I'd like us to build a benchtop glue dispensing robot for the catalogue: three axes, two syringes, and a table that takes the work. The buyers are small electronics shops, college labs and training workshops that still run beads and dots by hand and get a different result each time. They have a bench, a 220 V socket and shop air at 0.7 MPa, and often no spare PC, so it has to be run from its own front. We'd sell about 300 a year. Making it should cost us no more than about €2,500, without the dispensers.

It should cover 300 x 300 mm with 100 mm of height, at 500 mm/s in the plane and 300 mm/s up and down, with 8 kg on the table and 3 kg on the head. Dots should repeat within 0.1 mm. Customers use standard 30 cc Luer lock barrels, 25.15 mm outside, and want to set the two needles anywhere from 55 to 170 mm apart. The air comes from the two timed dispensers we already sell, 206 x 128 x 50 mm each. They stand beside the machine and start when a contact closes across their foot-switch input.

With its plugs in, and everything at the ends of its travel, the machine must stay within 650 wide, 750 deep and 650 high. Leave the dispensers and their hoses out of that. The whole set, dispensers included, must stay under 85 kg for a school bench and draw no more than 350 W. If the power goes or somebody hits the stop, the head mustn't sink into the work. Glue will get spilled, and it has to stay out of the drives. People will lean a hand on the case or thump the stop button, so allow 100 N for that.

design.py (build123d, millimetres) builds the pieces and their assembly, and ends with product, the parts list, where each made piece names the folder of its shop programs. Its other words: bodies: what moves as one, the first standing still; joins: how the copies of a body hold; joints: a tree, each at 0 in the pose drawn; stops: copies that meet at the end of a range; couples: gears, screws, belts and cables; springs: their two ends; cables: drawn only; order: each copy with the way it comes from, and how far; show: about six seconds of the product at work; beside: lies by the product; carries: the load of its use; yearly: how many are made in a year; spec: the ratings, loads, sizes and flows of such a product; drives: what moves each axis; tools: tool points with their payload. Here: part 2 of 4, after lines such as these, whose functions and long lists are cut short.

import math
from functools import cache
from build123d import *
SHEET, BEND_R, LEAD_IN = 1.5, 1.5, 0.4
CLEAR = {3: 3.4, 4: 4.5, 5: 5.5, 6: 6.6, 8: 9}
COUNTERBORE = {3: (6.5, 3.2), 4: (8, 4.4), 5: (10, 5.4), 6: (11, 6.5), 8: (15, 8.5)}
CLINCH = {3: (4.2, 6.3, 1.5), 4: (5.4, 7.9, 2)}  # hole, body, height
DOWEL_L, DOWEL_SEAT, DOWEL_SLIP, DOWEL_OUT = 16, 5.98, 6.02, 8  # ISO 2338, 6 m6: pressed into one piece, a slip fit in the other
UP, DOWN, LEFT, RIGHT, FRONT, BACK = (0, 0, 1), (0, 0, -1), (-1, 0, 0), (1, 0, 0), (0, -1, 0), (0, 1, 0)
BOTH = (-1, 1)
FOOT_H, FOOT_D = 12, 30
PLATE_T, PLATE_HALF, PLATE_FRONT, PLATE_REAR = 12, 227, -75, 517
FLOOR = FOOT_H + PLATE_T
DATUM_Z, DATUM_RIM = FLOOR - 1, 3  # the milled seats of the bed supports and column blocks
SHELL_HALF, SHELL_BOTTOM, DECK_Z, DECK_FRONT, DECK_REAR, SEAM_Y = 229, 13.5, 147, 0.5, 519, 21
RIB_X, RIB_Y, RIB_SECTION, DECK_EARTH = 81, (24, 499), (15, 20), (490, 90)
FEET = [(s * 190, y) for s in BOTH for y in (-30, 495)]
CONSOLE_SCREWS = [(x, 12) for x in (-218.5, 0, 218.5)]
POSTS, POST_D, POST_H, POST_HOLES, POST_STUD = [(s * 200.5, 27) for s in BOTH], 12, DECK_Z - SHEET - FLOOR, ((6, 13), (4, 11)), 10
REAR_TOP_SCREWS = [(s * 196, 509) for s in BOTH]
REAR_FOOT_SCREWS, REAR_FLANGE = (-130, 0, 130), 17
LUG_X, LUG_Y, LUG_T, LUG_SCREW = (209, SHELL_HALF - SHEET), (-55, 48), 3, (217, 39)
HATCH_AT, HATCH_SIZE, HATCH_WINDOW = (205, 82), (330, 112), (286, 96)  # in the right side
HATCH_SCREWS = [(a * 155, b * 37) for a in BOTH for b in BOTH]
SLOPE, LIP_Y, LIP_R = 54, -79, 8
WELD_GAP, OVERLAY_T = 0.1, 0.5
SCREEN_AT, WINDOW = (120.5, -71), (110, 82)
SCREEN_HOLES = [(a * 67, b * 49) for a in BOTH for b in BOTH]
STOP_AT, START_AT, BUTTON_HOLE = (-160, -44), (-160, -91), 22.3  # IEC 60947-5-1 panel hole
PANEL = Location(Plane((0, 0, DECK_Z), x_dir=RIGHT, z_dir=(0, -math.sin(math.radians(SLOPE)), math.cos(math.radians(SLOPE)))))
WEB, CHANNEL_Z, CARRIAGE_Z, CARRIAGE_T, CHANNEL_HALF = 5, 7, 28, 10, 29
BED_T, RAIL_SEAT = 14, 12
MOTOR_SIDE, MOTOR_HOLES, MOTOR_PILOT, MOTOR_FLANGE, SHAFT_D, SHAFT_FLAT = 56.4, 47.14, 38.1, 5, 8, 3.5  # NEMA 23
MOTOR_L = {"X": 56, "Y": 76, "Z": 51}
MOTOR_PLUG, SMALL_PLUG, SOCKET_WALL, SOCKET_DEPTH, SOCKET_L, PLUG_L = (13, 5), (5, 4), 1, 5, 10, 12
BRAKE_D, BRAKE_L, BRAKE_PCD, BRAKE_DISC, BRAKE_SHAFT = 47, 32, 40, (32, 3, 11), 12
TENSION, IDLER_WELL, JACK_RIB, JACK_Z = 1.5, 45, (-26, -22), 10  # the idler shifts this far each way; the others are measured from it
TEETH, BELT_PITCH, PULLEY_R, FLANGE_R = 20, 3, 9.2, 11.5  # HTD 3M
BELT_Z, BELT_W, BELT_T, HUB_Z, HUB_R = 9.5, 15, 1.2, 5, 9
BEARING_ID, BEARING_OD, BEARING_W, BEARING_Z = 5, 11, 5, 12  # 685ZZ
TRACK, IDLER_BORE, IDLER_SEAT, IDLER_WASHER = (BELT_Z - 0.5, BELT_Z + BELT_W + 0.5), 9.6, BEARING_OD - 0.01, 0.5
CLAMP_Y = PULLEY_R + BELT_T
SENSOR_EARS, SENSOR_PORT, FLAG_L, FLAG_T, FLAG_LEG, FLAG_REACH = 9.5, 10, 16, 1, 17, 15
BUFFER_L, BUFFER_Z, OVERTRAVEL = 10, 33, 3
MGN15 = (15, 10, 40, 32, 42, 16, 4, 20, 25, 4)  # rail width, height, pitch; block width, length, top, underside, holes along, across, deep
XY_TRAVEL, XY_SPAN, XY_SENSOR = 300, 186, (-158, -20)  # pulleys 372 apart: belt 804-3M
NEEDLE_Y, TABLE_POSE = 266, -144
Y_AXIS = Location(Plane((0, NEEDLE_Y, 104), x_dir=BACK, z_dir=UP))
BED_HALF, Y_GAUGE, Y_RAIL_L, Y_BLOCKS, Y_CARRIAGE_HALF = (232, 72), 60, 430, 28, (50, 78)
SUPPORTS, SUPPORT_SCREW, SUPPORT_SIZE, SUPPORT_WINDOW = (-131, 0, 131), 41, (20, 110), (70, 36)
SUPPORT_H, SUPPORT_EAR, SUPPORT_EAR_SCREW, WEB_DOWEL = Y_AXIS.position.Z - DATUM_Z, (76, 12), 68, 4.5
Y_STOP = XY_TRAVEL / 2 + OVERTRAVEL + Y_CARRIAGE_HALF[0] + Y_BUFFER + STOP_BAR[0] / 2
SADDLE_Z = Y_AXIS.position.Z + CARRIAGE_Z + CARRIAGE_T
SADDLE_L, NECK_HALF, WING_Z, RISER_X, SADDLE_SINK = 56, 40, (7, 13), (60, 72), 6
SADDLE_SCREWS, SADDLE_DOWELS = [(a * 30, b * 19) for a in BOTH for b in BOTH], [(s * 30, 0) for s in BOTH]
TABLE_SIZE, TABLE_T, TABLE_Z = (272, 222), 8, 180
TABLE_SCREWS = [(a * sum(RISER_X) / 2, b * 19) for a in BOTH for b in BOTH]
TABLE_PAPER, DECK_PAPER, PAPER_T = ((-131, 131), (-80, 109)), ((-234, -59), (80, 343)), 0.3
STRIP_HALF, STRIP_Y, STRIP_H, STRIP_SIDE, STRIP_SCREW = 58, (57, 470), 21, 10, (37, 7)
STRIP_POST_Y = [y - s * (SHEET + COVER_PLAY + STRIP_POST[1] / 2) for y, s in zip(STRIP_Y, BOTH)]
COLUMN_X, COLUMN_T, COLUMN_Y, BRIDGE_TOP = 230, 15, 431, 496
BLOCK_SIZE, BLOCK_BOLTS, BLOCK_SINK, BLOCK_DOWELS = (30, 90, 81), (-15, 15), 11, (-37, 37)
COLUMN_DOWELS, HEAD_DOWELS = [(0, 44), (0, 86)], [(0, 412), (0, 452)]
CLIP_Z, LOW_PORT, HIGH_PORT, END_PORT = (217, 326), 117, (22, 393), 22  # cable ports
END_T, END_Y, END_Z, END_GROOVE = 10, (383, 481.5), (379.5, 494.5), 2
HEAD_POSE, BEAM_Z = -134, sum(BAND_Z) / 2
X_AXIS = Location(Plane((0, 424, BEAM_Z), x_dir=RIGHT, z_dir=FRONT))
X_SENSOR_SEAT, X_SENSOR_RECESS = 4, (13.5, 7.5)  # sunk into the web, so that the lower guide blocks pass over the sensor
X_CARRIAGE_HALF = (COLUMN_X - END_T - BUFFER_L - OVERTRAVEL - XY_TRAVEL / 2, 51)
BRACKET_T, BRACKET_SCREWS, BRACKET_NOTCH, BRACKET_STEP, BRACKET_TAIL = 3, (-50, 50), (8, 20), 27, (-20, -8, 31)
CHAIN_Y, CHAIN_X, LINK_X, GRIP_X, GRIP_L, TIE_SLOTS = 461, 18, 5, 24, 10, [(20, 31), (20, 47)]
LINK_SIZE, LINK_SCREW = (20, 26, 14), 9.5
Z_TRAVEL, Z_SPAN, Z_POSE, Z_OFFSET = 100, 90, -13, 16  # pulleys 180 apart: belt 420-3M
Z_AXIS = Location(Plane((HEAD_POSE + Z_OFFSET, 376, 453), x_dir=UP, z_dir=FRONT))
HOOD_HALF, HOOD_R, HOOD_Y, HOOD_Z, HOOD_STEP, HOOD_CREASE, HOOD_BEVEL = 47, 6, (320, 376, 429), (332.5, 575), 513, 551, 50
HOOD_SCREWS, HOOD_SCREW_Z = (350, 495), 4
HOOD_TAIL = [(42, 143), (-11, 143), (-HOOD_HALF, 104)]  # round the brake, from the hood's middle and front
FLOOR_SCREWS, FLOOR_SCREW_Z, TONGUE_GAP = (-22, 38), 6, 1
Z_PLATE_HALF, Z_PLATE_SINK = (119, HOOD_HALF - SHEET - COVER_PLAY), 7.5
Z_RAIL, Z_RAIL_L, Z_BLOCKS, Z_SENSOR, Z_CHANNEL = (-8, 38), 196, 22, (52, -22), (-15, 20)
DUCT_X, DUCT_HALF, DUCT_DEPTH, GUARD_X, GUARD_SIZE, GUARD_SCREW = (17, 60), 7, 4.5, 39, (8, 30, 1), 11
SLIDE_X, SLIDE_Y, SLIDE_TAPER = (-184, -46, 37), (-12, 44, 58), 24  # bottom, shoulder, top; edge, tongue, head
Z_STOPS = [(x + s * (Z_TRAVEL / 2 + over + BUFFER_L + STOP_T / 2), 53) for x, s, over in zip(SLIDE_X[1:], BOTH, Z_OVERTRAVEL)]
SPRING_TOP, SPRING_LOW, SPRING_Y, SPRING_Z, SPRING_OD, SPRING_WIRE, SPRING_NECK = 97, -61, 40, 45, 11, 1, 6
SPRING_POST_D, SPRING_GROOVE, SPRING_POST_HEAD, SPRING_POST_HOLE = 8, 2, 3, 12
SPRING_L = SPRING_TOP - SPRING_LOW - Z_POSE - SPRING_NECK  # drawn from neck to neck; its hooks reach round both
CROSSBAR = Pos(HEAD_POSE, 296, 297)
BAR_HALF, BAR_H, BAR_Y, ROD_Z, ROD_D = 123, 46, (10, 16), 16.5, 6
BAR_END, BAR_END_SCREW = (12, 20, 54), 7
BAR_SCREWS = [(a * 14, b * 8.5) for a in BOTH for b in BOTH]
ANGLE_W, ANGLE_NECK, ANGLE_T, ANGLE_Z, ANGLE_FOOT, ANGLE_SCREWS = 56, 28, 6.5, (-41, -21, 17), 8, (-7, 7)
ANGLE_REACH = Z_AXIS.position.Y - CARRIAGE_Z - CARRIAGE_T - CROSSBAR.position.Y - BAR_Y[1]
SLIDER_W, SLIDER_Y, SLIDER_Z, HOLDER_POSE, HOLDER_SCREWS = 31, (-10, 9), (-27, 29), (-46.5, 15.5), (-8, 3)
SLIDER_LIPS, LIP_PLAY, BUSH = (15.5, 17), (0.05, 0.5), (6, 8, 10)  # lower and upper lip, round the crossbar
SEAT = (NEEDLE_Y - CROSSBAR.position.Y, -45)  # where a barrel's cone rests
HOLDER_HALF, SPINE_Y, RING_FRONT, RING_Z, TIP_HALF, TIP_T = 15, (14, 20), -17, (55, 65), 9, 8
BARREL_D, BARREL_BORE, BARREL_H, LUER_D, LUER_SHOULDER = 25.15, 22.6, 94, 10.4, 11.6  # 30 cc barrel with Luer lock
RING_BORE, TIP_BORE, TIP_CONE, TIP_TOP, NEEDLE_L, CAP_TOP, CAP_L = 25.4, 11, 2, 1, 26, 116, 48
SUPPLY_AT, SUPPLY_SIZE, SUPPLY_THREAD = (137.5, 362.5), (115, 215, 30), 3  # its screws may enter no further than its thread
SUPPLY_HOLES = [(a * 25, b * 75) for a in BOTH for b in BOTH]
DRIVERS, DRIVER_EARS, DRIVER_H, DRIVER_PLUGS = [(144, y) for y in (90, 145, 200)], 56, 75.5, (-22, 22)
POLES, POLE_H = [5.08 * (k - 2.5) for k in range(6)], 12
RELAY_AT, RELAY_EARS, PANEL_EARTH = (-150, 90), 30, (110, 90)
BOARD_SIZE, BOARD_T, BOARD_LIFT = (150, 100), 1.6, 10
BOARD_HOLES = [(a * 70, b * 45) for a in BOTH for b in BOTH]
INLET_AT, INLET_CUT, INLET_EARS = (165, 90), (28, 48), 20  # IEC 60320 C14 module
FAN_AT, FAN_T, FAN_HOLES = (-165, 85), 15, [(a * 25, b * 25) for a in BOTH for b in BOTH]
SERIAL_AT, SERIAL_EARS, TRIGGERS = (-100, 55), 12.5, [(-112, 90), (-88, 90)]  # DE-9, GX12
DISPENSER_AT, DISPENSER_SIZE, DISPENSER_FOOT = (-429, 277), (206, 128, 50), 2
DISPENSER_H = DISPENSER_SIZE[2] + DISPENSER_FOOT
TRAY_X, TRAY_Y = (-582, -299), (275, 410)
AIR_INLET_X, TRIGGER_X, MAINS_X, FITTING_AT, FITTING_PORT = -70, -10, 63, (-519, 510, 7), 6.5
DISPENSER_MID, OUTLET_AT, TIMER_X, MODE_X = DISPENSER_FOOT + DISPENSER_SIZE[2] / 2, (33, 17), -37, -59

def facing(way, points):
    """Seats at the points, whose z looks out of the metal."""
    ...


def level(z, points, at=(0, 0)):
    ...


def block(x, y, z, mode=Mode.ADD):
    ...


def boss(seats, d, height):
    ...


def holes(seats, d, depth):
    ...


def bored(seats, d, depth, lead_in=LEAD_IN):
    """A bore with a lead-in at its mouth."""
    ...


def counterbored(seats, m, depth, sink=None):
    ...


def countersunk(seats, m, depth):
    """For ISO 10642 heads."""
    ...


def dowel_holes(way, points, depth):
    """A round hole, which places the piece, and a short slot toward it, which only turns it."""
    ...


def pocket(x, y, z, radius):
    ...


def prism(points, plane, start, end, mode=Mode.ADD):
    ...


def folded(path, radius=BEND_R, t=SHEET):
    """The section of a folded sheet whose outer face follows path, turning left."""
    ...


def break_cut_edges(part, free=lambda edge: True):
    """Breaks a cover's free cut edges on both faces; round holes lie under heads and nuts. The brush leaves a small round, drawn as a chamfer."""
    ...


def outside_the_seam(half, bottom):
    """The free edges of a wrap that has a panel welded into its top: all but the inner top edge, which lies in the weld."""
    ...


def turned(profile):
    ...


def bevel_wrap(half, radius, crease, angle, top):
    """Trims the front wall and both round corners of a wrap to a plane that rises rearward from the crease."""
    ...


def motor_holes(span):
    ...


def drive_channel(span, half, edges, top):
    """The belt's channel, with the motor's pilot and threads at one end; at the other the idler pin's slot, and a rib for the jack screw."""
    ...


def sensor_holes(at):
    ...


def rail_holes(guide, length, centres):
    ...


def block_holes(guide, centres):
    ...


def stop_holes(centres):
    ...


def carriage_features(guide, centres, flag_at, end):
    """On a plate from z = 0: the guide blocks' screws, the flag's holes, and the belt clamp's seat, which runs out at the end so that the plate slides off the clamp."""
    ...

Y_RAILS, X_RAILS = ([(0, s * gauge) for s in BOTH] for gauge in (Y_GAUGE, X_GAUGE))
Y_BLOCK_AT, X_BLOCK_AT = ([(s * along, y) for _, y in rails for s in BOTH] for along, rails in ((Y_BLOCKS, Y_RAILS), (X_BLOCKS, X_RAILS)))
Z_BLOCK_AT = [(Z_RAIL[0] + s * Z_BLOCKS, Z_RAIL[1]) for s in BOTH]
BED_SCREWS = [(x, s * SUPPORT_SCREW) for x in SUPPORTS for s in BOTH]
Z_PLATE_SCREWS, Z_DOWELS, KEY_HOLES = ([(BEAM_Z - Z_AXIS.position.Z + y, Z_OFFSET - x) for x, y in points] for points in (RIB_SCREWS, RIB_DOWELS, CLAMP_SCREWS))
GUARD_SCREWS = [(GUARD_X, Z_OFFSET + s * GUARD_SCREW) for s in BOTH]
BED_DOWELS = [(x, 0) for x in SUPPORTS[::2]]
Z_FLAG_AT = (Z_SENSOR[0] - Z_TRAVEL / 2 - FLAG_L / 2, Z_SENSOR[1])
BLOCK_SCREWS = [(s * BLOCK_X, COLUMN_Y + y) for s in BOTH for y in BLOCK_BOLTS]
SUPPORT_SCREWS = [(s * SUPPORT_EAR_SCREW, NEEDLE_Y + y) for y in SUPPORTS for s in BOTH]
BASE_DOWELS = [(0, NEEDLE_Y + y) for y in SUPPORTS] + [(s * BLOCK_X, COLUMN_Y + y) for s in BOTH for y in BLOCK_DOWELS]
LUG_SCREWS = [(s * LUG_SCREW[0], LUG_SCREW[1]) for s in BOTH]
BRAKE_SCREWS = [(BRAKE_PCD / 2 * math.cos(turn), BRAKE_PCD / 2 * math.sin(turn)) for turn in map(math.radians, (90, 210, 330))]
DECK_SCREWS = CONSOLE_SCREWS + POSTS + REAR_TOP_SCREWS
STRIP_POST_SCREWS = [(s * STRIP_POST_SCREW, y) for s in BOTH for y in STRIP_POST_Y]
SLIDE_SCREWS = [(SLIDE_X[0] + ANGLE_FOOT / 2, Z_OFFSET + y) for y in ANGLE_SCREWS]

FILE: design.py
@cache
def make_chain_bracket():
    """Carries the chain's end, and the Z cables across the beam."""
    half, front, reach = X_CARRIAGE_HALF[0], -CARRIAGE_T / 2, CHAIN_Y - X_AXIS.position.Y + BUFFER_Z
    (notch, deep), step, (root, left, right), rear = BRACKET_NOTCH, BRACKET_STEP, BRACKET_TAIL, reach + LINK_SIZE[1] / 2 + 1
    with BuildPart() as p:
        prism([(-half, front, 2), (-notch, front, 2), (-notch, deep, 2), (notch, deep, 2), (notch, front, 2), (half, front, 2), (half, step, 2), (right, step, 4), (right, rear, 2), (left, rear, 2), (root, step, 4),
               (-half, step, 2)], Plane.XY, 0, BRACKET_T)
        holes(level(BRACKET_T, [(x, 0) for x in BRACKET_SCREWS] + [(x, reach + s * LINK_SCREW) for x in (LINK_X, GRIP_X) for s in BOTH]), CLEAR[3], BRACKET_T)
        with BuildSketch():
            with Locations(*TIE_SLOTS):
                SlotOverall(6, 3)
        extrude(amount=BRACKET_T, mode=Mode.SUBTRACT)
    return p.part


# ================================================================ Z axis
@cache
def make_z_plate():
    """The Z cables pass the top cover's lip in a duct in its back."""
    half, edges = Z_PLATE_HALF[0], (Z_OFFSET - Z_PLATE_HALF[1], Z_OFFSET + Z_PLATE_HALF[1])
    with BuildPart() as p:
        block(half, edges, (0, BED_T))
        block(half, (Z_RAIL[1] - MGN15[0] / 2 - 0.1, Z_RAIL[1] + MGN15[0] / 2), (RAIL_SEAT, BED_T), Mode.SUBTRACT)
        drive_channel(Z_SPAN, half, Z_CHANNEL, BED_T)
        pocket(DUCT_X, (Z_OFFSET - DUCT_HALF, Z_OFFSET + DUCT_HALF), (0, DUCT_DEPTH), 3.5)
        holes(level(RAIL_SEAT, rail_holes(MGN15, Z_RAIL_L, [Z_RAIL])), 3, 8)
        counterbored(level(BED_T, Z_PLATE_SCREWS), 5, BED_T, Z_PLATE_SINK)
        dowel_holes(DOWN, level(0, Z_DOWELS), CHANNEL_Z)
        holes(level(BED_T, stop_holes(Z_STOPS) + [(SPRING_TOP, SPRING_Y)]), CLEAR[4], BED_T)
        holes(level(BED_T, KEY_HOLES), CLEAR[3], BED_T)  # for the key that frees the X belt's clamp
        holes(level(BED_T, GUARD_SCREWS), 3, BED_T)
        holes(facing(LEFT, [(-half, y, FLOOR_SCREW_Z) for y in FLOOR_SCREWS]), 3, 9)
        holes(level(BED_T, sensor_holes(Z_SENSOR)), 3, 6)
        holes(level(BED_T, [Z_SENSOR]), SENSOR_PORT, BED_T)
        for way, y in zip((FRONT, BACK), edges):
            holes(facing(way, [(z - Z_AXIS.position.Z, y, HOOD_SCREW_Z) for z in HOOD_SCREWS]), 4, 10)
    return p.part


@cache
def make_cable_guard():
    """Holds the Z cables in their duct."""
    w, l, t = GUARD_SIZE
    with BuildPart() as p:
        with BuildSketch():
            RectangleRounded(w, l, 2)
        extrude(amount=t)
        holes([(0, s * GUARD_SCREW, t) for s in BOTH], CLEAR[3], t)
    return p.part


@cache
def make_z_slide():
    """Its tongue leaves the hood; its shoulder and top meet the buffers."""
    (bottom, shoulder, top), (edge, tongue, head) = SLIDE_X, SLIDE_Y
    with BuildPart() as p:
        prism([(bottom, Z_OFFSET - ANGLE_NECK / 2), (bottom + SLIDE_TAPER, edge), (top, edge), (top, head), (shoulder, head), (shoulder, tongue, 3.5), (bottom + SLIDE_TAPER, tongue),
               (bottom, Z_OFFSET + ANGLE_NECK / 2)], Plane.XY, 0, CARRIAGE_T)
        carriage_features(MGN15, Z_BLOCK_AT, Z_FLAG_AT, top)
        holes(level(CARRIAGE_T, SLIDE_SCREWS + [(SPRING_LOW, SPRING_Y)]), CLEAR[4], CARRIAGE_T)
    return p.part


def spring_post(foot):
    """The spring's hook lies in its neck."""
    neck, r = SPRING_Z - foot, SPRING_POST_D / 2
    low, high, top = neck - SPRING_GROOVE / 2, neck + SPRING_GROOVE / 2, neck + SPRING_POST_HEAD
    with BuildPart() as p:
        turned([(0, 0), (r, 0), (r, low), (SPRING_NECK / 2, low), (SPRING_NECK / 2, high), (r, high), (r, top - LEAD_IN), (r - LEAD_IN, top), (0, top)])
        holes(facing(DOWN, [(0, 0, 0)]), 4, min(top, SPRING_POST_HOLE))
    return p.part


@cache
def make_long_spring_post():
    return spring_post(RAIL_SEAT)


@cache
def make_short_spring_post():
    return spring_post(CARRIAGE_Z + CARRIAGE_T)


@cache
def make_balance_spring():
    """Takes the weight of the slide and two syringes off the motor at mid stroke."""
    with BuildPart() as p:
        boss([(0, 0, 0)], SPRING_OD, SPRING_L)
        holes([(0, 0, SPRING_L)], SPRING_OD - 2 * SPRING_WIRE, SPRING_L)
    return p.part


HOOD_H, HOOD_BODY, HOOD_DEPTH, CREASE = HOOD_Z[1] - HOOD_Z[0], HOOD_Y[1] - HOOD_Y[0], HOOD_Y[2] - HOOD_Y[0], HOOD_CREASE - HOOD_Z[0]
BEVEL_RUN = (HOOD_H - CREASE) / math.tan(math.radians(HOOD_BEVEL))
HOOD_PLAN = [(HOOD_HALF, HOOD_BODY), (HOOD_HALF, HOOD_DEPTH), *HOOD_TAIL, (-HOOD_HALF, HOOD_BODY)]


@cache
def make_hood(brushed=True):
    """Front and both sides; y = 0 is its front, z = 0 its lower edge."""
    knee, far, above = CREASE + HOOD_R * math.tan(math.radians(HOOD_BEVEL)), HOOD_BODY + 5, HOOD_H + 5
    with BuildPart() as p:
        prism(folded([(-HOOD_HALF, HOOD_BODY), (-HOOD_HALF, 0), (HOOD_HALF, 0), (HOOD_HALF, HOOD_BODY)], HOOD_R - SHEET), Plane.XY, 0, HOOD_H + 1)
        bevel_wrap(HOOD_HALF, HOOD_R, CREASE, HOOD_BEVEL, HOOD_H + 1)
        prism([(HOOD_R, knee), (BEVEL_RUN, HOOD_H, HOOD_R), (far, HOOD_H), (far, above), (HOOD_R, above)], Plane.YZ, -HOOD_HALF, HOOD_HALF, Mode.SUBTRACT)
        holes(facing(RIGHT, [(HOOD_HALF, HOOD_BODY - HOOD_SCREW_Z, z - HOOD_Z[0]) for z in HOOD_SCREWS]), CLEAR[4], 2 * HOOD_HALF)
        if brushed:
            break_cut_edges(p.part, outside_the_seam(HOOD_HALF, 0))
    return p.part


@cache
def make_hood_back():
    """Wraps the motor and its brake, and is butt-welded to the hood's sides."""
    with BuildPart() as p:
        prism(folded(HOOD_PLAN), Plane.XY, HOOD_STEP - HOOD_Z[0], HOOD_H)
    return p.part


@cache
def make_hood_cap():
    """Bevel and top, welded between the hood's sides; the dressed seam is drawn square."""
    half, c, s = HOOD_HALF - SHEET - WELD_GAP, math.cos(math.radians(HOOD_BEVEL)), math.sin(math.radians(HOOD_BEVEL))
    section = folded([(HOOD_TAIL[0][1], HOOD_H), (BEVEL_RUN, HOOD_H), (SHEET * c * c, CREASE + SHEET * c * s)])
    inside = folded(HOOD_PLAN, BEND_R - WELD_GAP, SHEET + WELD_GAP)[len(HOOD_PLAN) + 1:-1]
    with BuildPart() as p:
        prism(section, Plane.YZ, -half, half)
        fillet(p.edges().filter_by(Axis((0, 0, 0), (0, -s, c))).group_by(Axis.Y)[0], 8)
        prism([*inside, (half, -1), (-half, -1)][::-1], Plane.XY, 0, HOOD_H + 1, Mode.INTERSECT)
    return p.part


@cache
def make_hood_floor():
    """Keeps fingers from the Z belt, and lets the slide's tongue through."""
    half, front = HOOD_HALF - SHEET - 0.5, SHEET + 0.5
    with BuildPart() as p:
        prism([(-half, front, HOOD_R - SHEET), (half, front, HOOD_R - SHEET), (half, HOOD_BODY), (-half, HOOD_BODY)], Plane.XY, 0, SHEET)
        pocket((Z_OFFSET - SLIDE_Y[1] - TONGUE_GAP, Z_OFFSET - SLIDE_Y[0] + TONGUE_GAP), (HOOD_BODY - CARRIAGE_Z - CARRIAGE_T - TONGUE_GAP, HOOD_BODY - CARRIAGE_Z + TONGUE_GAP), (0, SHEET), 1)
        holes([(Z_OFFSET - y, HOOD_BODY - FLOOR_SCREW_Z, SHEET) for y in FLOOR_SCREWS], CLEAR[3], SHEET)
        holes([(Z_OFFSET, HOOD_BODY - JACK_Z, SHEET)], 9, SHEET)  # the jack screw's head
    return p.part


# ================================================================ crossbar
@cache
def make_crossbar_angle():
    """Its upright passes in front of the hood as the slide rises, and its foot under it; y = 0 lies on the crossbar."""
    low, waist, high = ANGLE_Z  # the neck hangs below the crossbar, so that the whole stroke lies above the table
    right = [(ANGLE_NECK / 2, low), (ANGLE_NECK / 2, waist, 6.5), (ANGLE_W / 2, waist), (ANGLE_W / 2, high)]
    with BuildPart() as p:
        prism(right + [(-x, *rest) for x, *rest in right[::-1]], Plane.XZ, -ANGLE_T, 0)
        block(ANGLE_NECK / 2, (ANGLE_T, ANGLE_REACH), (low, low + ANGLE_FOOT))
        holes(facing(FRONT, [(x, 0, z) for x, z in BAR_SCREWS]), 4, ANGLE_T)
        holes(facing(BACK, [(x, ANGLE_REACH, low + ANGLE_FOOT / 2) for x in ANGLE_SCREWS]), 4, 13)
    return p.part


BAR_END_X = BAR_HALF - BAR_END[0] / 2


@cache
def make_crossbar():
    face = lambda points: facing(FRONT, [(x, BAR_Y[0], z) for x, z in points])
    with BuildPart() as p:
        block(BAR_HALF, BAR_Y, BAR_H / 2)
        countersunk(face(BAR_SCREWS), 4, BAR_Y[1] - BAR_Y[0])
        holes(face([(a * BAR_END_X, b * BAR_END_SCREW) for a in BOTH for b in BOTH]), CLEAR[4], BAR_Y[1] - BAR_Y[0])
    return p.part


def rod_bores(width, d):
    for side in BOTH:
        bored(facing((side, 0, 0), [(side * width / 2, 0, s * ROD_Z) for s in BOTH]), d, width)


@cache
def make_rod_block():
    w, d, h = BAR_END
    with BuildPart() as p:
        block(w / 2, d / 2, h / 2)
        rod_bores(w, ROD_D)
        holes(facing(FRONT, [(0, -d / 2, s * ROD_Z) for s in BOTH]), 4, d / 2)
        holes(facing(BACK, [(0, d / 2, s * BAR_END_SCREW) for s in BOTH]), 4, 10)
    return p.part


@cache
def make_slider():
    """Runs on the rods in four bushes. Its set screw clamps the crossbar against the lower lip, so that the crossbar carries the tool."""
    with BuildPart() as p:
        block(SLIDER_W / 2, SLIDER_Y, SLIDER_Z)
        for s, reach, play, z in zip(BOTH, SLIDER_LIPS, LIP_PLAY, SLIDER_Z):
            block(SLIDER_W / 2, (SLIDER_Y[1], reach), (s * (BAR_H / 2 + play), z))
        rod_bores(SLIDER_W, BUSH[1])
        holes(facing(RIGHT, [(SLIDER_W / 2, 4.5, 3)]), CLEAR[4], SLIDER_W)
        holes([(0, sum(BAR_Y) / 2, SLIDER_Z[1])], 4, SLIDER_Z[1] - BAR_H / 2)
        holes(facing(FRONT, [(0, SLIDER_Y[0], z) for z in HOLDER_SCREWS]), 4, 9.5)
    return p.part


@cache
def make_syringe_holder():
    """A ring for the barrel, and a cone that leads its Luer collar in; z = 0 is the barrel's shoulder, on its axis."""
    right = [(TIP_HALF, -TIP_T), (TIP_HALF, 2, 7), (HOLDER_HALF, 13), (HOLDER_HALF, RING_Z[1])]
    with BuildPart() as p:
        prism(right + [(-x, *rest) for x, *rest in right[::-1]], Plane.XZ, -SPINE_Y[1], -SPINE_Y[0])
        block(HOLDER_HALF, (RING_FRONT, SPINE_Y[0]), RING_Z)
        block(TIP_HALF, (-TIP_HALF, SPINE_Y[0]), (-TIP_T, TIP_TOP))
        bored([(0, 0, RING_Z[1])], RING_BORE, RING_Z[1] - RING_Z[0])
        bored([(0, 0, TIP_TOP)], TIP_BORE, TIP_T + TIP_TOP, TIP_CONE)
        holes(facing(FRONT, [(0, RING_FRONT, sum(RING_Z) / 2)]), 3, -RING_FRONT)
        holes(facing(FRONT, [(0, -TIP_HALF, -TIP_T / 2)]), 3, TIP_HALF)
        countersunk(facing(FRONT, [(0, SPINE_Y[0], z - SEAT[1]) for z in HOLDER_SCREWS]), 4, SPINE_Y[1] - SPINE_Y[0])
    return p.part


@cache
def make_motion_board():
    """The bare board."""
    with BuildPart() as p:
        block(BOARD_SIZE[0] / 2, BOARD_SIZE[1] / 2, (0, BOARD_T))
        holes(level(BOARD_T, BOARD_HOLES), 3.2, BOARD_T)
    return p.part


# ================================================================ bought: fasteners
def hex_socket(z, across, depth):
    with BuildSketch(Plane.XY.offset(z)) as socket:
        RegularPolygon(across / 2, 6, major_radius=False)
    extrude(socket.sketch, amount=-depth, mode=Mode.SUBTRACT)


def shank(m, length):
    tip = min(0.12 * m, 0.6)
    return [(0, -length), (m / 2 - tip, -length), (m / 2, tip - length)]


@cache
def make_cap_screw(m, length):
    """ISO 4762."""
    head, key = {3: (5.5, 2.5), 4: (7, 3), 5: (8.5, 4), 6: (10, 5), 8: (13, 6)}[m]
    with BuildPart() as p:
        turned(shank(m, length) + [(m / 2, 0), (head / 2, 0), (head / 2, 0.9 * m), (0.45 * head, m), (0, m)])
        hex_socket(m, key, 0.55 * m)
    return p.part


@cache
def make_button_screw(m, length):
    """ISO 7380."""
    head, key = {3: (5.7, 2), 4: (7.6, 2.5)}[m]
    with BuildPart() as p:
        turned(shank(m, length) + [(m / 2, 0), (head / 2, 0), (head / 2, 0.08 * m), (0.455 * head, 0.22 * m), (0.22 * head, 0.55 * m), (0, 0.55 * m)])
        hex_socket(0.55 * m, key, 0.33 * m)
    return p.part


@cache
def make_countersunk_screw(m, length):
    """ISO 10642."""
    with BuildPart() as p:
        turned(shank(m, length) + [(m / 2, -0.62 * m), (1.12 * m, 0), (0, 0)])
        hex_socket(0, {4: 2.5, 5: 3}[m], 0.44 * m)
    return p.part


@cache
def make_set_screw(m, length):
    """ISO 4026."""
    with BuildPart() as p:
        turned(shank(m, length) + [(m / 2, 0), (0, 0)])
        hex_socket(0, m / 2, 0.5 * m)
    return p.part


@cache
def make_thumb_screw(head, length):
    with BuildPart() as p:
        turned(shank(3, length) + [(1.5, 0), (head / 2, 0), (head / 2, 4.5), (head / 2 - 0.5, 5), (0, 5)])
        with PolarLocations(head / 2, 2 * head):
            Box(0.5, 0.5, 5, rotation=(0, 0, 45), align=(Align.CENTER, Align.CENTER, Align.MIN), mode=Mode.SUBTRACT)
    return p.part


@cache
def make_nut(m, across, height):
    with BuildPart() as p:
        with BuildSketch():
            RegularPolygon(across / 2, 6, major_radius=False)
            Circle(m / 2, mode=Mode.SUBTRACT)
        extrude(amount=height)
    return p.part


@cache
def make_flange_nut():
    """ISO 4161, M5: its flange spans the idler pin's slot."""
    with BuildPart() as p:
        add(make_nut(5, 8, 5))
        turned([(2.5, 0), (5.9, 0), (5.9, 1), (3.7, 1.8), (2.5, 1.8)])
    return p.part


@cache
def make_ring(bore, outside, height):
    with BuildPart() as p:
        boss([(0, 0, 0)], outside, height)
        holes([(0, 0, height)], bore, height)
    return p.part


@cache
def make_clinch_nut(m):
    hole, body, height = CLINCH[m]
    with BuildPart() as p:
        turned([(m / 2, -0.9), (hole / 2, -0.9), (hole / 2, 0), (body / 2, 0), (body / 2, height), (m / 2, height)])
    return p.part


@cache
def make_dowel():
    """ISO 2338."""
    with BuildPart() as p:
        boss([(0, 0, 0)], 6, DOWEL_L)
        chamfer(p.edges().filter_by(GeomType.CIRCLE), 0.6)
    return p.part


@cache
def make_rod():
    with BuildPart() as p:
        boss([(0, 0, 0)], ROD_D - 0.03, 2 * BAR_HALF - 4)
        chamfer(p.edges().filter_by(GeomType.CIRCLE), 0.5)
    return p.part


@cache
def make_studded(d, height, m, stud):
    """A rubber foot or buffer on z = 0, its stud below."""
    with BuildPart() as p:
        turned(shank(m, stud) + [(m / 2, 0), (d / 2, 0), (d / 2, height, 1.5), (0, height)])
    return p.part


@cache
def make_pillar(across, height):
    """M3 stud below, M3 hole above."""
    with BuildPart() as p:
        add(make_nut(3, across, height))
        turned(shank(3, 6) + [(1.5, 1), (0, 1)])
    return p.part


# ================================================================ bought: drives
def socket(seat, size):
    """A plug's housing that stands on the seat, with a slot for the plug's key."""
    (w, t), wall = size, SOCKET_WALL
    with Locations(seat):
        Box(w + 2 * wall, t + 2 * wall, SOCKET_L, align=(Align.CENTER, Align.CENTER, Align.MIN))
        with Locations((0, 0, SOCKET_L)):
            Box(w, t, SOCKET_DEPTH, align=(Align.CENTER, Align.CENTER, Align.MAX), mode=Mode.SUBTRACT)
            Box(2.2, t, SOCKET_DEPTH, align=(Align.CENTER, Align.MIN, Align.MAX), mode=Mode.SUBTRACT)


def motor_socket(length):
    return Pos(0, -MOTOR_SIDE / 2 + 2, 8 - length) * Rot(90, 0, 0)


BRAKE_SOCKET, SENSOR_SOCKET = Pos(0, 4 - BRAKE_D / 2, -5) * Rot(90, 0, 0), Rot(180, 0, 0)


@cache
def make_plug(size):
    """Keyed, with its nose on z = 0 and the lead's way through it."""
    w, t = size
    with BuildPart() as p:
        block(w / 2 + 0.02, t / 2 + 0.02, (0, PLUG_L))
        block(1, (0, t / 2 + SOCKET_WALL), (0.5, PLUG_L))
        holes([(0, 0, PLUG_L)], t - 0.8, PLUG_L)
    return p.part


@cache
def make_stator(length, braked=False):
    """NEMA 23 frame behind z = 0."""
    half = MOTOR_SIDE / 2
    with BuildPart() as p:
        block(half, half, (-MOTOR_FLANGE, 0))
        fillet(p.edges().filter_by(Axis.Z), 4)
        prism([(a * x, b * y) for a, b, flip in ((1, 1, 1), (-1, 1, -1), (-1, -1, 1), (1, -1, -1)) for x, y in ((half, 13), (13, half))[::flip]], Plane.XY, -length, -MOTOR_FLANGE)
        boss([(0, 0, 0)], MOTOR_PILOT, 1.6)
        socket(motor_socket(length), MOTOR_PLUG)
        holes(level(0, motor_holes(0)), 5, MOTOR_FLANGE)
        holes([(0, 0, 1.6)], SHAFT_D + 0.1, length + 2 if braked else length - 1)
        holes([(0, 0, -10)], 35.4, length - 20)
        if braked:
            holes(facing(DOWN, level(-length, BRAKE_SCREWS)), 3, 8)
    return p.part


@cache
def make_rotor(length, braked=False):
    """A braked motor has a second shaft end, with a flat."""
    tail = BRAKE_SHAFT if braked else -3
    with BuildPart() as p:
        boss([(0, 0, -length - tail)], SHAFT_D, length + tail + 24)
        boss([(0, 0, 10.1 - length)], 35, length - 20.2)
        block((SHAFT_FLAT, SHAFT_D), SHAFT_D, (2, 24), Mode.SUBTRACT)
        if braked:
            block((SHAFT_FLAT, SHAFT_D), SHAFT_D, (-length - tail, -length - BRAKE_DISC[1]), Mode.SUBTRACT)
    return p.part


@cache
def make_brake():
    """Behind z = 0, the motor's rear face. Its springs clamp the disc until the coil is fed; armature, springs and coil are left off."""
    d, near, far = BRAKE_DISC
    with BuildPart() as p:
        boss([(0, 0, -BRAKE_L)], BRAKE_D, BRAKE_L)
        socket(BRAKE_SOCKET, SMALL_PLUG)
        holes([(0, 0, 0)], SHAFT_D + 2, BRAKE_L)
        holes([(0, 0, 0.1 - near)], d + 1, far - near + 0.2)
        counterbored(facing(DOWN, level(-BRAKE_L, BRAKE_SCREWS)), 3, BRAKE_L)
    return p.part


@cache
def make_brake_disc():
    """Its bore has a flat."""
    d, near, far = BRAKE_DISC
    with BuildPart() as p:
        boss([(0, 0, -far)], d, far - near)
        holes([(0, 0, 0)], SHAFT_D, far)
        block((SHAFT_FLAT, SHAFT_D), SHAFT_D / 2, (-far, -near))
    return p.part


def toothed_track():
    """Twenty grooves between two flanges."""
    low, high = TRACK
    with BuildSketch(Plane.XY.offset(low)) as teeth:
        Circle(PULLEY_R)
        with PolarLocations(PULLEY_R - 0.3, TEETH):
            Circle(0.95, mode=Mode.SUBTRACT)
    extrude(teeth.sketch, amount=high - low)
    boss([(0, 0, low - 1), (0, 0, high)], 2 * FLANGE_R, 1)


@cache
def make_pulley():
    with BuildPart() as p:
        toothed_track()
        boss([(0, 0, 2)], 2 * HUB_R, TRACK[0] - 3)
        holes([(0, 0, TRACK[1] + 1)], SHAFT_D, TRACK[1])
        holes(facing(RIGHT, [(HUB_R, 0, HUB_Z)]) + facing(BACK, [(0, HUB_R, HUB_Z)]), 3, HUB_R)
    return p.part


@cache
def make_idler():
    """Toothed like the pulley, so that both runs of the belt lie parallel to the rails."""
    top = TRACK[1] + 1
    with BuildPart() as p:
        toothed_track()
        bored([(0, 0, top)], IDLER_SEAT, top - BEARING_Z)
        holes([(0, 0, top)], IDLER_BORE, top)
    return p.part


@cache
def make_belt(span):
    """The belt's back and cords; its teeth are left off."""
    with BuildPart() as p:
        with BuildSketch(Plane.XY.offset(BELT_Z)):
            SlotCenterToCenter(2 * span, 2 * CLAMP_Y)
            SlotCenterToCenter(2 * span, 2 * PULLEY_R, mode=Mode.SUBTRACT)
        extrude(amount=BELT_W)
    return p.part


def rail_section(guide, play):
    w, h = guide[0] / 2 + play, guide[1] + play
    right = [(w, 0), (w, guide[1] - 3.6 + play), (w - 1, guide[1] - 2.6), (w, guide[1] - 1.6 - play), (w, h)]
    return right + [(-y, z) for y, z in right[::-1]]


@cache
def make_rail(guide, length):
    with BuildPart() as p:
        prism(rail_section(guide, 0), Plane.YZ, -length / 2, length / 2)
        seats = level(guide[1], rail_holes(guide, length, [(0, 0)]))
        holes(seats, 3.5, guide[1])
        holes(seats, 6, 4.5)
    return p.part


@cache
def make_guide_block(guide):
    """Steel body between two end caps with wipers; z = 0 is the rail's seat."""
    width, length, top, under = guide[3:7]
    with BuildPart() as p:
        block(length / 2 - 6, width / 2, (under, top))
        block(length / 2, width / 2 - 0.5, (under, top - 0.5))
        prism(rail_section(guide, 0.03), Plane.YZ, -length / 2, length / 2, Mode.SUBTRACT)
        holes(level(top, block_holes(guide, [(0, 0)])), 3, guide[9])
    return p.part


@cache
def make_home_sensor():
    with BuildPart() as p:
        block(SENSOR_EARS + 3.5, 3.5, (0, 2.5))
        block(3.5, 6.7, (0, 13))
        block(3.5, 2.5, (5, 13), Mode.SUBTRACT)
        socket(SENSOR_SOCKET, SMALL_PLUG)
        holes(level(2.5, sensor_holes((0, 0))), 3.2, 2.5)
    return p.part


@cache
def make_chain_end():
    l, w, h = LINK_SIZE
    with BuildPart() as p:
        block(l / 2, w / 2, (0, h))
        block(l / 2, 6.5, (1, h - 1), Mode.SUBTRACT)
        holes(facing(DOWN, [(0, s * LINK_SCREW, 0) for s in BOTH]), 3, 7)
    return p.part


@cache
def make_cable_grip():
    """Holds the three Z cables as they leave the chain."""
    w, h = LINK_SIZE[1:]
    with BuildPart() as p:
        block(GRIP_L / 2, w / 2, (0, h - 2))
        block(GRIP_L / 2, 6, (h / 2 - 2.1, h / 2 + 2.1), Mode.SUBTRACT)
        holes(facing(DOWN, [(0, s * LINK_SCREW, 0) for s in BOTH]), 3, 7)
    return p.part


@cache
def make_cable_clip():
    """Two bridges, one on each side of its screw."""
    with BuildPart() as p:
        block(5, 25, (0, 7.5))
        block(5, 4, (2, 7.5), Mode.SUBTRACT)
        for s in BOTH:
            block(5, (s * 6, s * 23), (0, 6), Mode.SUBTRACT)
        holes([(0, 0, 2)], CLEAR[3], 2)
    return p.part


# ================================================================ bought: electrics
@cache
def make_supply():
    """Its terminals stand on a step at the +y end."""
    w, l, h = SUPPLY_SIZE
    with BuildPart() as p:
        block(w / 2, l / 2, (0, h))
        block((2 - w / 2, w / 2 - 2), (l / 2 - 18, l / 2), (8, h), Mode.SUBTRACT)
        block(44, (l / 2 - 15, l / 2 - 2), (8, 18))
        with Locations((0, l / 2 - 8.5, 18)):
            with GridLocations(9.5, 0, 10, 1):
                Box(1.2, 13, 10)
        with BuildSketch(Plane.XY.offset(h)):
            with Locations((0, -55)):
                for r in (27, 20, 13):
                    Circle(r)
                    Circle(r - 4, mode=Mode.SUBTRACT)
        extrude(amount=-1.5, mode=Mode.SUBTRACT)
        holes(facing(DOWN, level(0, SUPPLY_HOLES)), 4, SUPPLY_THREAD + 2)  # its inserts are open behind
    return p.part


@cache
def make_driver():
    """Stands on its edge, with its sink toward +y."""
    with BuildPart() as p:
        block(DRIVER_EARS + 3, 17, (0, 2.5))
        block(51, 17, (0, DRIVER_H))
        boss([(x + pole, 0, DRIVER_H) for x in DRIVER_PLUGS for pole in POLES], 2.4, POLE_H)
        with Locations((0, 17, DRIVER_H / 2 + 3)):
            with GridLocations(9, 0, 11, 1):
                Box(6, 16, DRIVER_H - 6, mode=Mode.SUBTRACT)
        holes([(s * DRIVER_EARS, 0, 2.5) for s in BOTH], CLEAR[4], 2.5)
    return p.part


@cache
def make_driver_plug():
    with BuildPart() as p:
        block(15.5, 6, (0, 11))
        holes([(pole, 0, 11) for pole in POLES], 2.5, 11)
    return p.part


@cache
def make_relay():
    with BuildPart() as p:
        block(RELAY_EARS + 4.5, 10, (0, 2.5))
        block(25, 17, (0, 42))
        for x in (-17, 0, 17):
            for y in (-8, 8):
                block((x - 3.15, x + 3.15), (y - 0.4, y + 0.4), (42, 52))
        holes([(s * RELAY_EARS, 0, 2.5) for s in BOTH], CLEAR[4], 2.5)
    return p.part

@cache
def make_inlet():
    """Flange on z = 0, with the rocker above the socket."""
    w, h = INLET_CUT
    with BuildPart() as p:
        prism([(-INLET_EARS - 6, 0, 4), (-w / 2 - 2, -h / 2 - 3, 3), (w / 2 + 2, -h / 2 - 3, 3), (INLET_EARS + 6, 0, 4), (w / 2 + 2, h / 2 + 3, 3), (-w / 2 - 2, h / 2 + 3, 3)], Plane.XY, 0, 2.5)
        block(w / 2, h / 2, (-40, 0))
        fillet(p.edges().filter_by(Axis.Z).group_by(Axis.Z)[0], 1.5)
        block(9.5, (10, 22), (2.5, 6))
        block(12, (-18, -2), (-14, 2.5), Mode.SUBTRACT)
        holes([(s * INLET_EARS, 0, 2.5) for s in BOTH], CLEAR[3], 2.5)
    return p.part


@cache
def make_cord_socket():
    """IEC 60320 C13."""
    with BuildPart() as p:
        block(12.02, 8.02, (-14, 28))
        boss([(0, 0, 28)], 11, 14)
    return p.part


@cache
def make_wall_plug():
    with BuildPart() as p:
        block((0, 34), 16, (0, 18))
        fillet(p.edges().filter_by(Axis.X), 4)
        for y, z in ((-7, 5.5), (7, 5.5), (0, 13)):
            block((34, 52), (y - 0.75, y + 0.75), (z - 3, z + 3))
    return p.part


@cache
def make_fan():
    with BuildPart() as p:
        block(30, 30, (-FAN_T, 0))
        fillet(p.edges().filter_by(Axis.Z), 4)
        holes([(0, 0, 0)], 57, FAN_T)
        boss([(0, 0, -FAN_T)], 25, FAN_T - 1)
        block(29, 1.5, (-FAN_T, 2 - FAN_T))
        with Locations((0, 0, -7)):
            with PolarLocations(19.5, 7):
                Box(16, 12, 1, rotation=(40, 0, 0))
        holes(level(0, FAN_HOLES), 4.3, FAN_T)
    return p.part


@cache
def make_serial_socket():
    """DE-9, with its flange behind z = 0."""
    with BuildPart() as p:
        block(15.5, 6.25, (-4.5, 0))
        prism([(-7, -4, 2), (7, -4, 2), (8.5, 4, 2), (-8.5, 4, 2)], Plane.XY, -12, 6)
        holes([(s * SERIAL_EARS, 0, 0) for s in BOTH], 3, 4.5)
    return p.part


@cache
def make_trigger_socket():
    """GX12 with its cable plug."""
    with BuildPart() as p:
        turned([(0, -14), (4.5, -14), (4.5, -9), (6, -9), (6, 0), (7.5, 0), (7.5, 14), (6, 14), (5, 30), (0, 30)])
    return p.part


@cache
def make_fuse_holder():
    """For a 5 x 20 fuse, with its cap outside on z = 0."""
    with BuildPart() as p:
        turned([(0, -28), (5, -28), (5, -10), (6, -10), (6, 0), (7.5, 0), (7.5, 3), (6.5, 3), (6.5, 11, 1), (0, 11)])
        for s in BOTH:
            block(2.4, (s * 2.6, s * 3.4), (-34, -28))
    return p.part


@cache
def make_screen():
    """Touch glass in the window, panel frame behind it; z = 0 is the console's face."""
    with BuildPart() as p:
        block(WINDOW[0] / 2 - 0.3, WINDOW[1] / 2 - 0.3, (-2, -0.2))
        block(63.5, 49, (-8, -2))
    return p.part


@cache
def make_screen_board():
    with BuildPart() as p:
        block(71, 53, (-9.6, -8))
        block((-66, -58), 10, (-16, -9.6))
        block((-20, 20), 20, (-12, -9.6))
        holes(level(-8, SCREEN_HOLES), 3.2, 1.6)
    return p.part


@cache
def make_button_body(bezel, height):
    """22 mm panel switch, its bezel on z = 0."""
    with BuildPart() as p:
        turned([(0, -36), (9.5, -36), (9.5, -18), (11, -18), (11, 0), (bezel / 2, 0), (bezel / 2, height - 1), (bezel / 2 - 1, height), (0, height)])
        for s in BOTH:
            block((s * 4.6, s * 5.4), 2, (-42, -36))
    return p.part


@cache
def make_stop_cap():
    with BuildPart() as p:
        turned([(0, 0), (10, 0), (10, 5), (19, 5), (19, 16, 2), (15, 16.5), (14.5, 16), (0, 17)])
    return p.part


@cache
def make_start_cap():
    with BuildPart() as p:
        turned([(0, 0), (11.5, 0), (11.5, 1.5, 1), (0, 1.5)])
    return p.part


@cache
def make_lamp():
    """3 mm LED."""
    with BuildPart() as p:
        turned([(0, 0), (1.9, 0), (1.9, 1), (1.5, 1), (1.5, 5.1, 1.4), (0, 5.1)])
        for s in BOTH:
            block((s, s * 1.5), 0.25, (-4, 0))
    return p.part


# ================================================================ bought: syringes and dispensers
@cache
def make_barrel():
    r, bore = BARREL_D / 2, BARREL_BORE / 2
    with BuildPart() as p:
        with BuildSketch(Plane.XY.offset(BARREL_H - 2)):
            SlotOverall(42, 27)
            Circle(bore, mode=Mode.SUBTRACT)
        extrude(amount=2)
        turned([(1.2, -9), (LUER_D / 2, -9), (LUER_D / 2, 0), (LUER_SHOULDER / 2, 0), (r, 4), (r, BARREL_H), (bore, BARREL_H), (bore, 5), (1.2, 1)])
    return p.part


@cache
def make_glue(height):
    with BuildPart() as p:
        turned([(0, 1), (1.2, 1), (BARREL_BORE / 2, 5), (BARREL_BORE / 2, height), (0, height)])
    return p.part


@cache
def make_piston():
    r = BARREL_BORE / 2
    with BuildPart() as p:
        turned([(0, 0), (r, 0), (r, 12), (r - 1, 12), (r - 1, 1.5), (0, 1.5)])
    return p.part


@cache
def make_air_cap():
    """Twists onto the barrel's flange; z = 0 is the flange's top."""
    top = CAP_TOP - BARREL_H
    with BuildPart() as p:
        with BuildSketch(Plane.XY.offset(-5)):
            RectangleRounded(CAP_L, 24, 9)
        extrude(amount=13)
        block(14, 13, (-5, 0), Mode.SUBTRACT)
        block(21.5, 13, (-2, 0), Mode.SUBTRACT)
        for s in BOTH:
            prism([(s * 4, 8), (s * 25, 4.5), (s * 25, 9), (s * 4, 9)], Plane.XZ, -13, 13, Mode.SUBTRACT)
        turned([(0, -10), (11, -10), (11, -7.4), (9.6, -7.4), (9.6, -4.8), (11, -4.8), (11, 1), (2.5, 1), (2.5, 12), (3.5, 13), (3.5, 19), (2.5, 20), (2.5, top), (0, top)])
        holes([(0, 0, top)], 2, top + 10)
    return p.part


@cache
def make_cap_seal():
    with BuildPart() as p:
        Torus(10.6, 1)
    return p.part


@cache
def make_needle():
    with BuildPart() as p:
        turned([(0.3, -NEEDLE_L), (0.5, -NEEDLE_L), (0.5, -17), (1.5, -17), (2.5, -11), (3.5, -11), (3.5, -9), (1.2, -9), (0.3, -16)])
    return p.part


@cache
def make_paper(x, y):
    with BuildPart() as p:
        block(x, y, (0, PAPER_T))
    return p.part


@cache
def make_dispenser_tray(brushed=True):
    with BuildPart() as p:
        block((TRAY_X[1] - TRAY_X[0]) / 2, (TRAY_Y[1] - TRAY_Y[0]) / 2, (0, SHEET))
        fillet(p.edges().filter_by(Axis.Z), 2)
        if brushed:
            break_cut_edges(p.part)
    return p.part


@cache
def make_air_fitting():
    """Two push-in ports at z = 0, joined to a coupling plug for the shop's air."""
    with BuildPart() as p:
        with BuildSketch():
            SlotCenterToCenter(2 * FITTING_PORT, 2 * FITTING_AT[2])
        extrude(amount=26)
        turned([(0, 26), (5.5, 26), (5.5, 36), (4, 37), (4, 40), (5.5, 41), (3.7, 48), (0, 48)])
        holes(facing(DOWN, [(s * FITTING_PORT, 0, 0) for s in BOTH]), 4, 22)
        holes(facing(RIGHT, [(FITTING_PORT, 0, 20)]), 3.8, 2 * FITTING_PORT)
        holes([(0, 0, 48)], 3.6, 28)
    return p.part


@cache
def make_dispenser_case():
    """Case with its end cheeks, feet and rear sockets; y = 0 is its front."""
    w, d, h = DISPENSER_SIZE
    with BuildPart() as p:
        for s in BOTH:
            block((s * w / 2, s * (w / 2 - 6)), (-2, d + 2), (DISPENSER_FOOT, DISPENSER_H))
        fillet(p.edges().filter_by(Axis.X), 3)
        block(w / 2 - 6, (1, d), (DISPENSER_FOOT + 0.5, DISPENSER_H))
        boss([(a * 85, y, 0) for a in BOTH for y in (15, d - 15)], 14, DISPENSER_FOOT + 0.5)
        boss(facing(BACK, [(x, d, DISPENSER_MID) for x in (TRIGGER_X, AIR_INLET_X)]), 14, 20)  # trigger plug and air inlet
        block((MAINS_X - 12, MAINS_X + 12), (d - 14, d), (DISPENSER_MID - 8, DISPENSER_MID + 8), Mode.SUBTRACT)  # IEC 60320 C14 inlet
    return p.part


@cache
def make_dispenser_face():
    with BuildPart() as p:
        block(DISPENSER_SIZE[0] / 2 - 6, (0, 1), (DISPENSER_FOOT + 0.5, DISPENSER_H))
        with BuildSketch(Plane.XZ):  # the timer's scale
            with Locations((TIMER_X, DISPENSER_MID)):
                with PolarLocations(10.5, 11, -45, 297):
                    Rectangle(3, 0.7)
        extrude(amount=-0.3, mode=Mode.SUBTRACT)
    return p.part


@cache
def make_knob(d, length, collar):
    with BuildPart() as p:
        turned([(0, 0), (collar / 2, 0), (collar / 2, 4), (d / 2, 4), (d / 2 - 1, length, 1.5), (0, length)])
        with Locations((0, 0, 6)):
            with PolarLocations(d / 2, 10):
                Cylinder(1.2, length, align=(Align.CENTER, Align.CENTER, Align.MIN), mode=Mode.SUBTRACT)
    return p.part


@cache
def make_rocker():
    with BuildPart() as p:
        prism([(-10, 0), (10, 0), (10, 5), (0, 3), (-10, 2.5)], Plane.YZ, -4.5, 4.5)
    return p.part


@cache
def make_mode_button():
    with BuildPart() as p:
        turned([(0, 0), (4.5, 0), (4.5, 2), (3.5, 2), (3.5, 7, 1.5), (0, 7)])
    return p.part


@cache
def make_gauge_rim():
    with BuildPart() as p:
        turned([(17, 0), (20.5, 0), (20.5, 6, 2), (17, 6)])
    return p.part


@cache
def make_gauge_dial():
    with BuildPart() as p:
        boss([(0, 0, 0)], 34, 4)
        with Locations((0, 0, 4)):
            with PolarLocations(14, 11, -45, 297):
                Box(3.5, 0.7, 0.8, mode=Mode.SUBTRACT)
    return p.part


@cache
def make_gauge_hand():
    with BuildPart() as p:
        prism([(-13, 0), (7, -1.2), (7, 1.2)], Plane.XY, 4, 4.6)
    return p.part


@cache
def make_air_outlet():
    with BuildPart() as p:
        turned([(1, 0), (5.5, 0), (5.5, 10), (4, 10), (4, 12), (5.5, 12), (5.5, 15), (1, 15)])
    return p.part


# ================================================================ where each copy stands
def on(frame, seats):
    return [frame * (seat if isinstance(seat, Location) else Pos(*seat)) for seat in seats]


def below(z, points, at=(0, 0)):
    return facing(DOWN, level(z, points, at))


FLIP, HALF_TURN = Rot(0, 180, 0), Rot(0, 0, 180)
AXES = {"X": X_AXIS, "Y": Y_AXIS, "Z": Z_AXIS}
SPANS = {"X": XY_SPAN, "Y": XY_SPAN, "Z": Z_SPAN}
MOVED = {"X": X_AXIS * Pos(HEAD_POSE, 0), "Y": Y_AXIS * Pos(TABLE_POSE, 0), "Z": Z_AXIS * Pos(Z_POSE, 0)}
MOTORS = {a: AXES[a] * Pos(SPANS[a], 0) for a in AXES}
IDLERS = {a: AXES[a] * Pos(-SPANS[a], 0) for a in AXES}
SENSORS = {"X": X_AXIS * Pos(*XY_SENSOR, X_SENSOR_SEAT), "Y": Y_AXIS * Pos(*XY_SENSOR, WEB), "Z": Z_AXIS * Pos(*Z_SENSOR, BED_T)}
CARRIAGE_TOP = CARRIAGE_Z + CARRIAGE_T
FLAGS = {"X": MOVED["X"] * Pos(0, XY_SENSOR[1], CARRIAGE_Z), "Y": MOVED["Y"] * Pos(0, XY_SENSOR[1], CARRIAGE_Z), "Z": MOVED["Z"] * Pos(*Z_FLAG_AT, CARRIAGE_TOP + FLAG_T)}
Y_STOPS = [Y_AXIS * turn * Pos(-Y_STOP, 0) for turn in (Pos(), HALF_TURN)]
STOP_BLOCKS = [Z_AXIS * Pos(*at) * turn for at, turn in zip(Z_STOPS, (Pos(), HALF_TURN))]
STATORS = {a: MOTORS[a] * Rot(0, 0, turn) for a, turn in (("X", -90), ("Y", 0), ("Z", 180))}  # each socket looks to the side that has room
BRAKE = STATORS["Z"] * Pos(0, 0, -MOTOR_L["Z"])
SOCKET_FLOOR = Pos(0, 0, SOCKET_L - SOCKET_DEPTH)
HATCH = Location(Plane.YZ.offset(SHELL_HALF)) * Pos(*HATCH_AT)
COLUMNS = [Pos(-COLUMN_X, COLUMN_Y) * HALF_TURN, Pos(COLUMN_X, COLUMN_Y)]
TABLE_AT = (0, NEEDLE_Y + TABLE_POSE)
REAR = Location(Plane((0, PLATE_REAR + SHEET, 0), x_dir=LEFT, z_dir=BACK))
HOLDERS = [CROSSBAR * Pos(x, *SEAT) for x in HOLDER_POSE]
DISPENSERS = [Pos(*DISPENSER_AT, SHEET + k * DISPENSER_H) for k in range(2)]
BRACKET = Pos(HEAD_POSE, X_AXIS.position.Y - BUFFER_Z, BEAM_Z + X_CARRIAGE_HALF[1])
LINKS = [Pos(CHAIN_X, CHAIN_Y, END_Z[0]), Pos(HEAD_POSE + LINK_X, CHAIN_Y, BRACKET.position.Z) * FLIP]
GRIP = Pos(HEAD_POSE + GRIP_X, CHAIN_Y, BRACKET.position.Z) * FLIP
CLIPS = [Pos(COLUMN_X + COLUMN_T, COLUMN_Y, z) * Rot(0, 90, 0) for z in CLIP_Z]
SCREEN = PANEL * Pos(*SCREEN_AT)
BUTTONS = on(PANEL, level(OVERLAY_T, [STOP_AT, START_AT]))
RING_MID = sum(RING_Z) / 2


def rear(points, at=(0, 0), z=0):
    """Seats on the rear panel, from the machine's x and z."""
    return on(REAR, [(-at[0] - x, at[1] + y, z) for x, y in points])


def fronts(points, y=0):
    return [d * Pos(x, y, z) * Rot(90, 0, 0) for d in DISPENSERS for x, z in points]


EARTH_STUDS = rear([PANEL_EARTH]) + facing(RIGHT, [(SHELL_HALF, *DECK_EARTH)])  # the coat is masked under each tag
PLACES = {
    "Base plate": [Pos(0, 0, FOOT_H)],
    "Foot": below(FOOT_H, FEET),
    "Base dowel": on(Pos(), level(DATUM_Z + DOWEL_OUT - DOWEL_L, BASE_DOWELS)),
    "Bed support": [Pos(0, NEEDLE_Y + y, DATUM_Z) for y in SUPPORTS],
    "Support screw": on(Pos(), level(DATUM_Z + SUPPORT_EAR[1], SUPPORT_SCREWS)),
    "Bed dowel": on(Y_AXIS, level(WEB_DOWEL - DOWEL_L, BED_DOWELS)),
    "Post stud": on(Pos(), level(FLOOR + POST_STUD, POSTS)),
    "Deck post": [Pos(x, y, FLOOR) for x, y in POSTS],
    "Column block": [c * Pos(-BLOCK_SIZE[0] / 2, 0, DATUM_Z) for c in COLUMNS],
    "Column block screw": on(Pos(), level(DATUM_Z + BLOCK_SIZE[2] - BLOCK_SINK, BLOCK_SCREWS)),
    "Column dowel": [at for c in COLUMNS for at in on(c, facing(RIGHT, [(DOWEL_OUT - DOWEL_L, y, z) for y, z in COLUMN_DOWELS]))],
    "Head dowel": [at for c in COLUMNS for at in on(c, facing(RIGHT, [(DOWEL_OUT - DOWEL_L, y, z) for y, z in HEAD_DOWELS]))],
    "Deck": [Pos(0, 0, DECK_Z)],
    "Deck rib": [Pos(0, sum(RIB_Y) / 2, DECK_Z - SHEET) * turn * Pos(RIB_X, 0) for turn in (HALF_TURN, Pos())],
    "Deck screw": on(Pos(), level(DECK_Z, DECK_SCREWS)),
    "Hatch": [HATCH],
    "Hatch nut": on(HATCH, below(-SHEET, HATCH_SCREWS)),
    "Hatch screw": on(HATCH, level(SHEET, HATCH_SCREWS)),
    "Rear panel": [Pos(0, PLATE_REAR + SHEET)],
    "Rear panel nut": below(DECK_Z - 2 * SHEET, REAR_TOP_SCREWS),
    "Rear panel screw": rear([(x, FOOT_H + PLATE_T / 2) for x in REAR_FOOT_SCREWS]),
    "Console skirt": [Pos(0, LIP_Y)],
    "Console panel": [PANEL],
    "Console nut": below(DECK_Z - 2 * SHEET, CONSOLE_SCREWS),
    "Console lug": [Pos(0, 0, FLOOR + LUG_T) * FLIP, Pos(0, 0, FLOOR)],
    "Console screw": on(Pos(), level(FLOOR + LUG_T, LUG_SCREWS)),
    "Overlay": [PANEL],
    "Cover strip": [Pos(0, sum(STRIP_Y) / 2, DECK_Z)],
    "Strip post": [Pos(0, y, DECK_Z) for y in STRIP_POST_Y],
    "Strip post screw": below(DECK_Z - SHEET, STRIP_POST_SCREWS),
    "Strip screw": [at for way, y in zip((FRONT, BACK), STRIP_Y) for at in facing(way, [(s * STRIP_SCREW[0], y, DECK_Z + STRIP_SCREW[1]) for s in BOTH])],
    "Y bed": [Y_AXIS],
    "Bed screw": on(Y_AXIS, level(BED_T - COUNTERBORE[6][1], BED_SCREWS)),
    "Y rail": on(Y_AXIS, level(RAIL_SEAT, Y_RAILS)),
    "Y rail screw": on(Y_AXIS, level(RAIL_SEAT + MGN15[1] - 4.5, rail_holes(MGN15, Y_RAIL_L, Y_RAILS))),
    "Y block": on(MOVED["Y"], level(RAIL_SEAT, Y_BLOCK_AT)),
    "Y block screw": on(MOVED["Y"], level(CARRIAGE_TOP - COUNTERBORE[3][1], block_holes(MGN15, Y_BLOCK_AT))),
    "Y carriage": [MOVED["Y"] * Pos(0, 0, CARRIAGE_Z)],
    "Saddle": [Pos(*TABLE_AT, SADDLE_Z)],
    "Saddle screw": on(Pos(), level(SADDLE_Z + WING_Z[1] - SADDLE_SINK, SADDLE_SCREWS, TABLE_AT)),
    "Saddle dowel": on(Pos(), level(SADDLE_Z + DOWEL_OUT - DOWEL_L, SADDLE_DOWELS, TABLE_AT)),
    "Table": [Pos(*TABLE_AT, TABLE_Z)],
    "Table screw": on(Pos(), level(TABLE_Z + TABLE_T, TABLE_SCREWS, TABLE_AT)),
    "Paper": [Pos(*TABLE_AT, TABLE_Z + TABLE_T)],
    "Spare paper": [Pos(0, 0, DECK_Z)],
    **{f"{a} motor {part}": [at[a]] for a in AXES for part, at in (("stator", STATORS), ("rotor", MOTORS))},
    "Motor plug": [STATORS[a] * motor_socket(MOTOR_L[a]) * SOCKET_FLOOR for a in AXES],
    "Z brake": [BRAKE],
    "Z brake disc": [MOTORS["Z"] * Pos(0, 0, -MOTOR_L["Z"])],
    "Brake screw": on(BRAKE, below(COUNTERBORE[3][1] - BRAKE_L, BRAKE_SCREWS)),
    "Brake plug": [BRAKE * BRAKE_SOCKET * SOCKET_FLOOR],
    "Motor screw": [at for a in AXES for at in on(AXES[a], below(-MOTOR_FLANGE, motor_holes(SPANS[a])))],
    "Tensioner": list(IDLERS.values()),
    "Jack screw": [i * facing(LEFT, [(JACK_RIB[0], 0, JACK_Z)])[0] for i in IDLERS.values()],
    "Pulley": list(MOTORS.values()),
    "Pulley set screw": [at for m in MOTORS.values() for at in on(m, facing(RIGHT, [(SHAFT_FLAT + 5, 0, HUB_Z)]) + facing(BACK, [(0, SHAFT_D / 2 + 5, HUB_Z)]))],
    **{f"{a} belt": [AXES[a]] for a in AXES},
    "Idler": list(IDLERS.values()),
    "Idler pin": list(IDLERS.values()),
    "Idler nut": [i * FLIP for i in IDLERS.values()],
    **{f"Idler bearing {ring} ring": [i * Pos(0, 0, BEARING_Z + k * BEARING_W) for i in IDLERS.values() for k in range(2)] for ring in ("inner", "outer")},
    "Idler washer": [i * Pos(0, 0, BEARING_Z + 2 * BEARING_W) for i in IDLERS.values()],
    "Idler screw": [i * Pos(0, 0, BEARING_Z + 2 * BEARING_W + IDLER_WASHER) for i in IDLERS.values()],
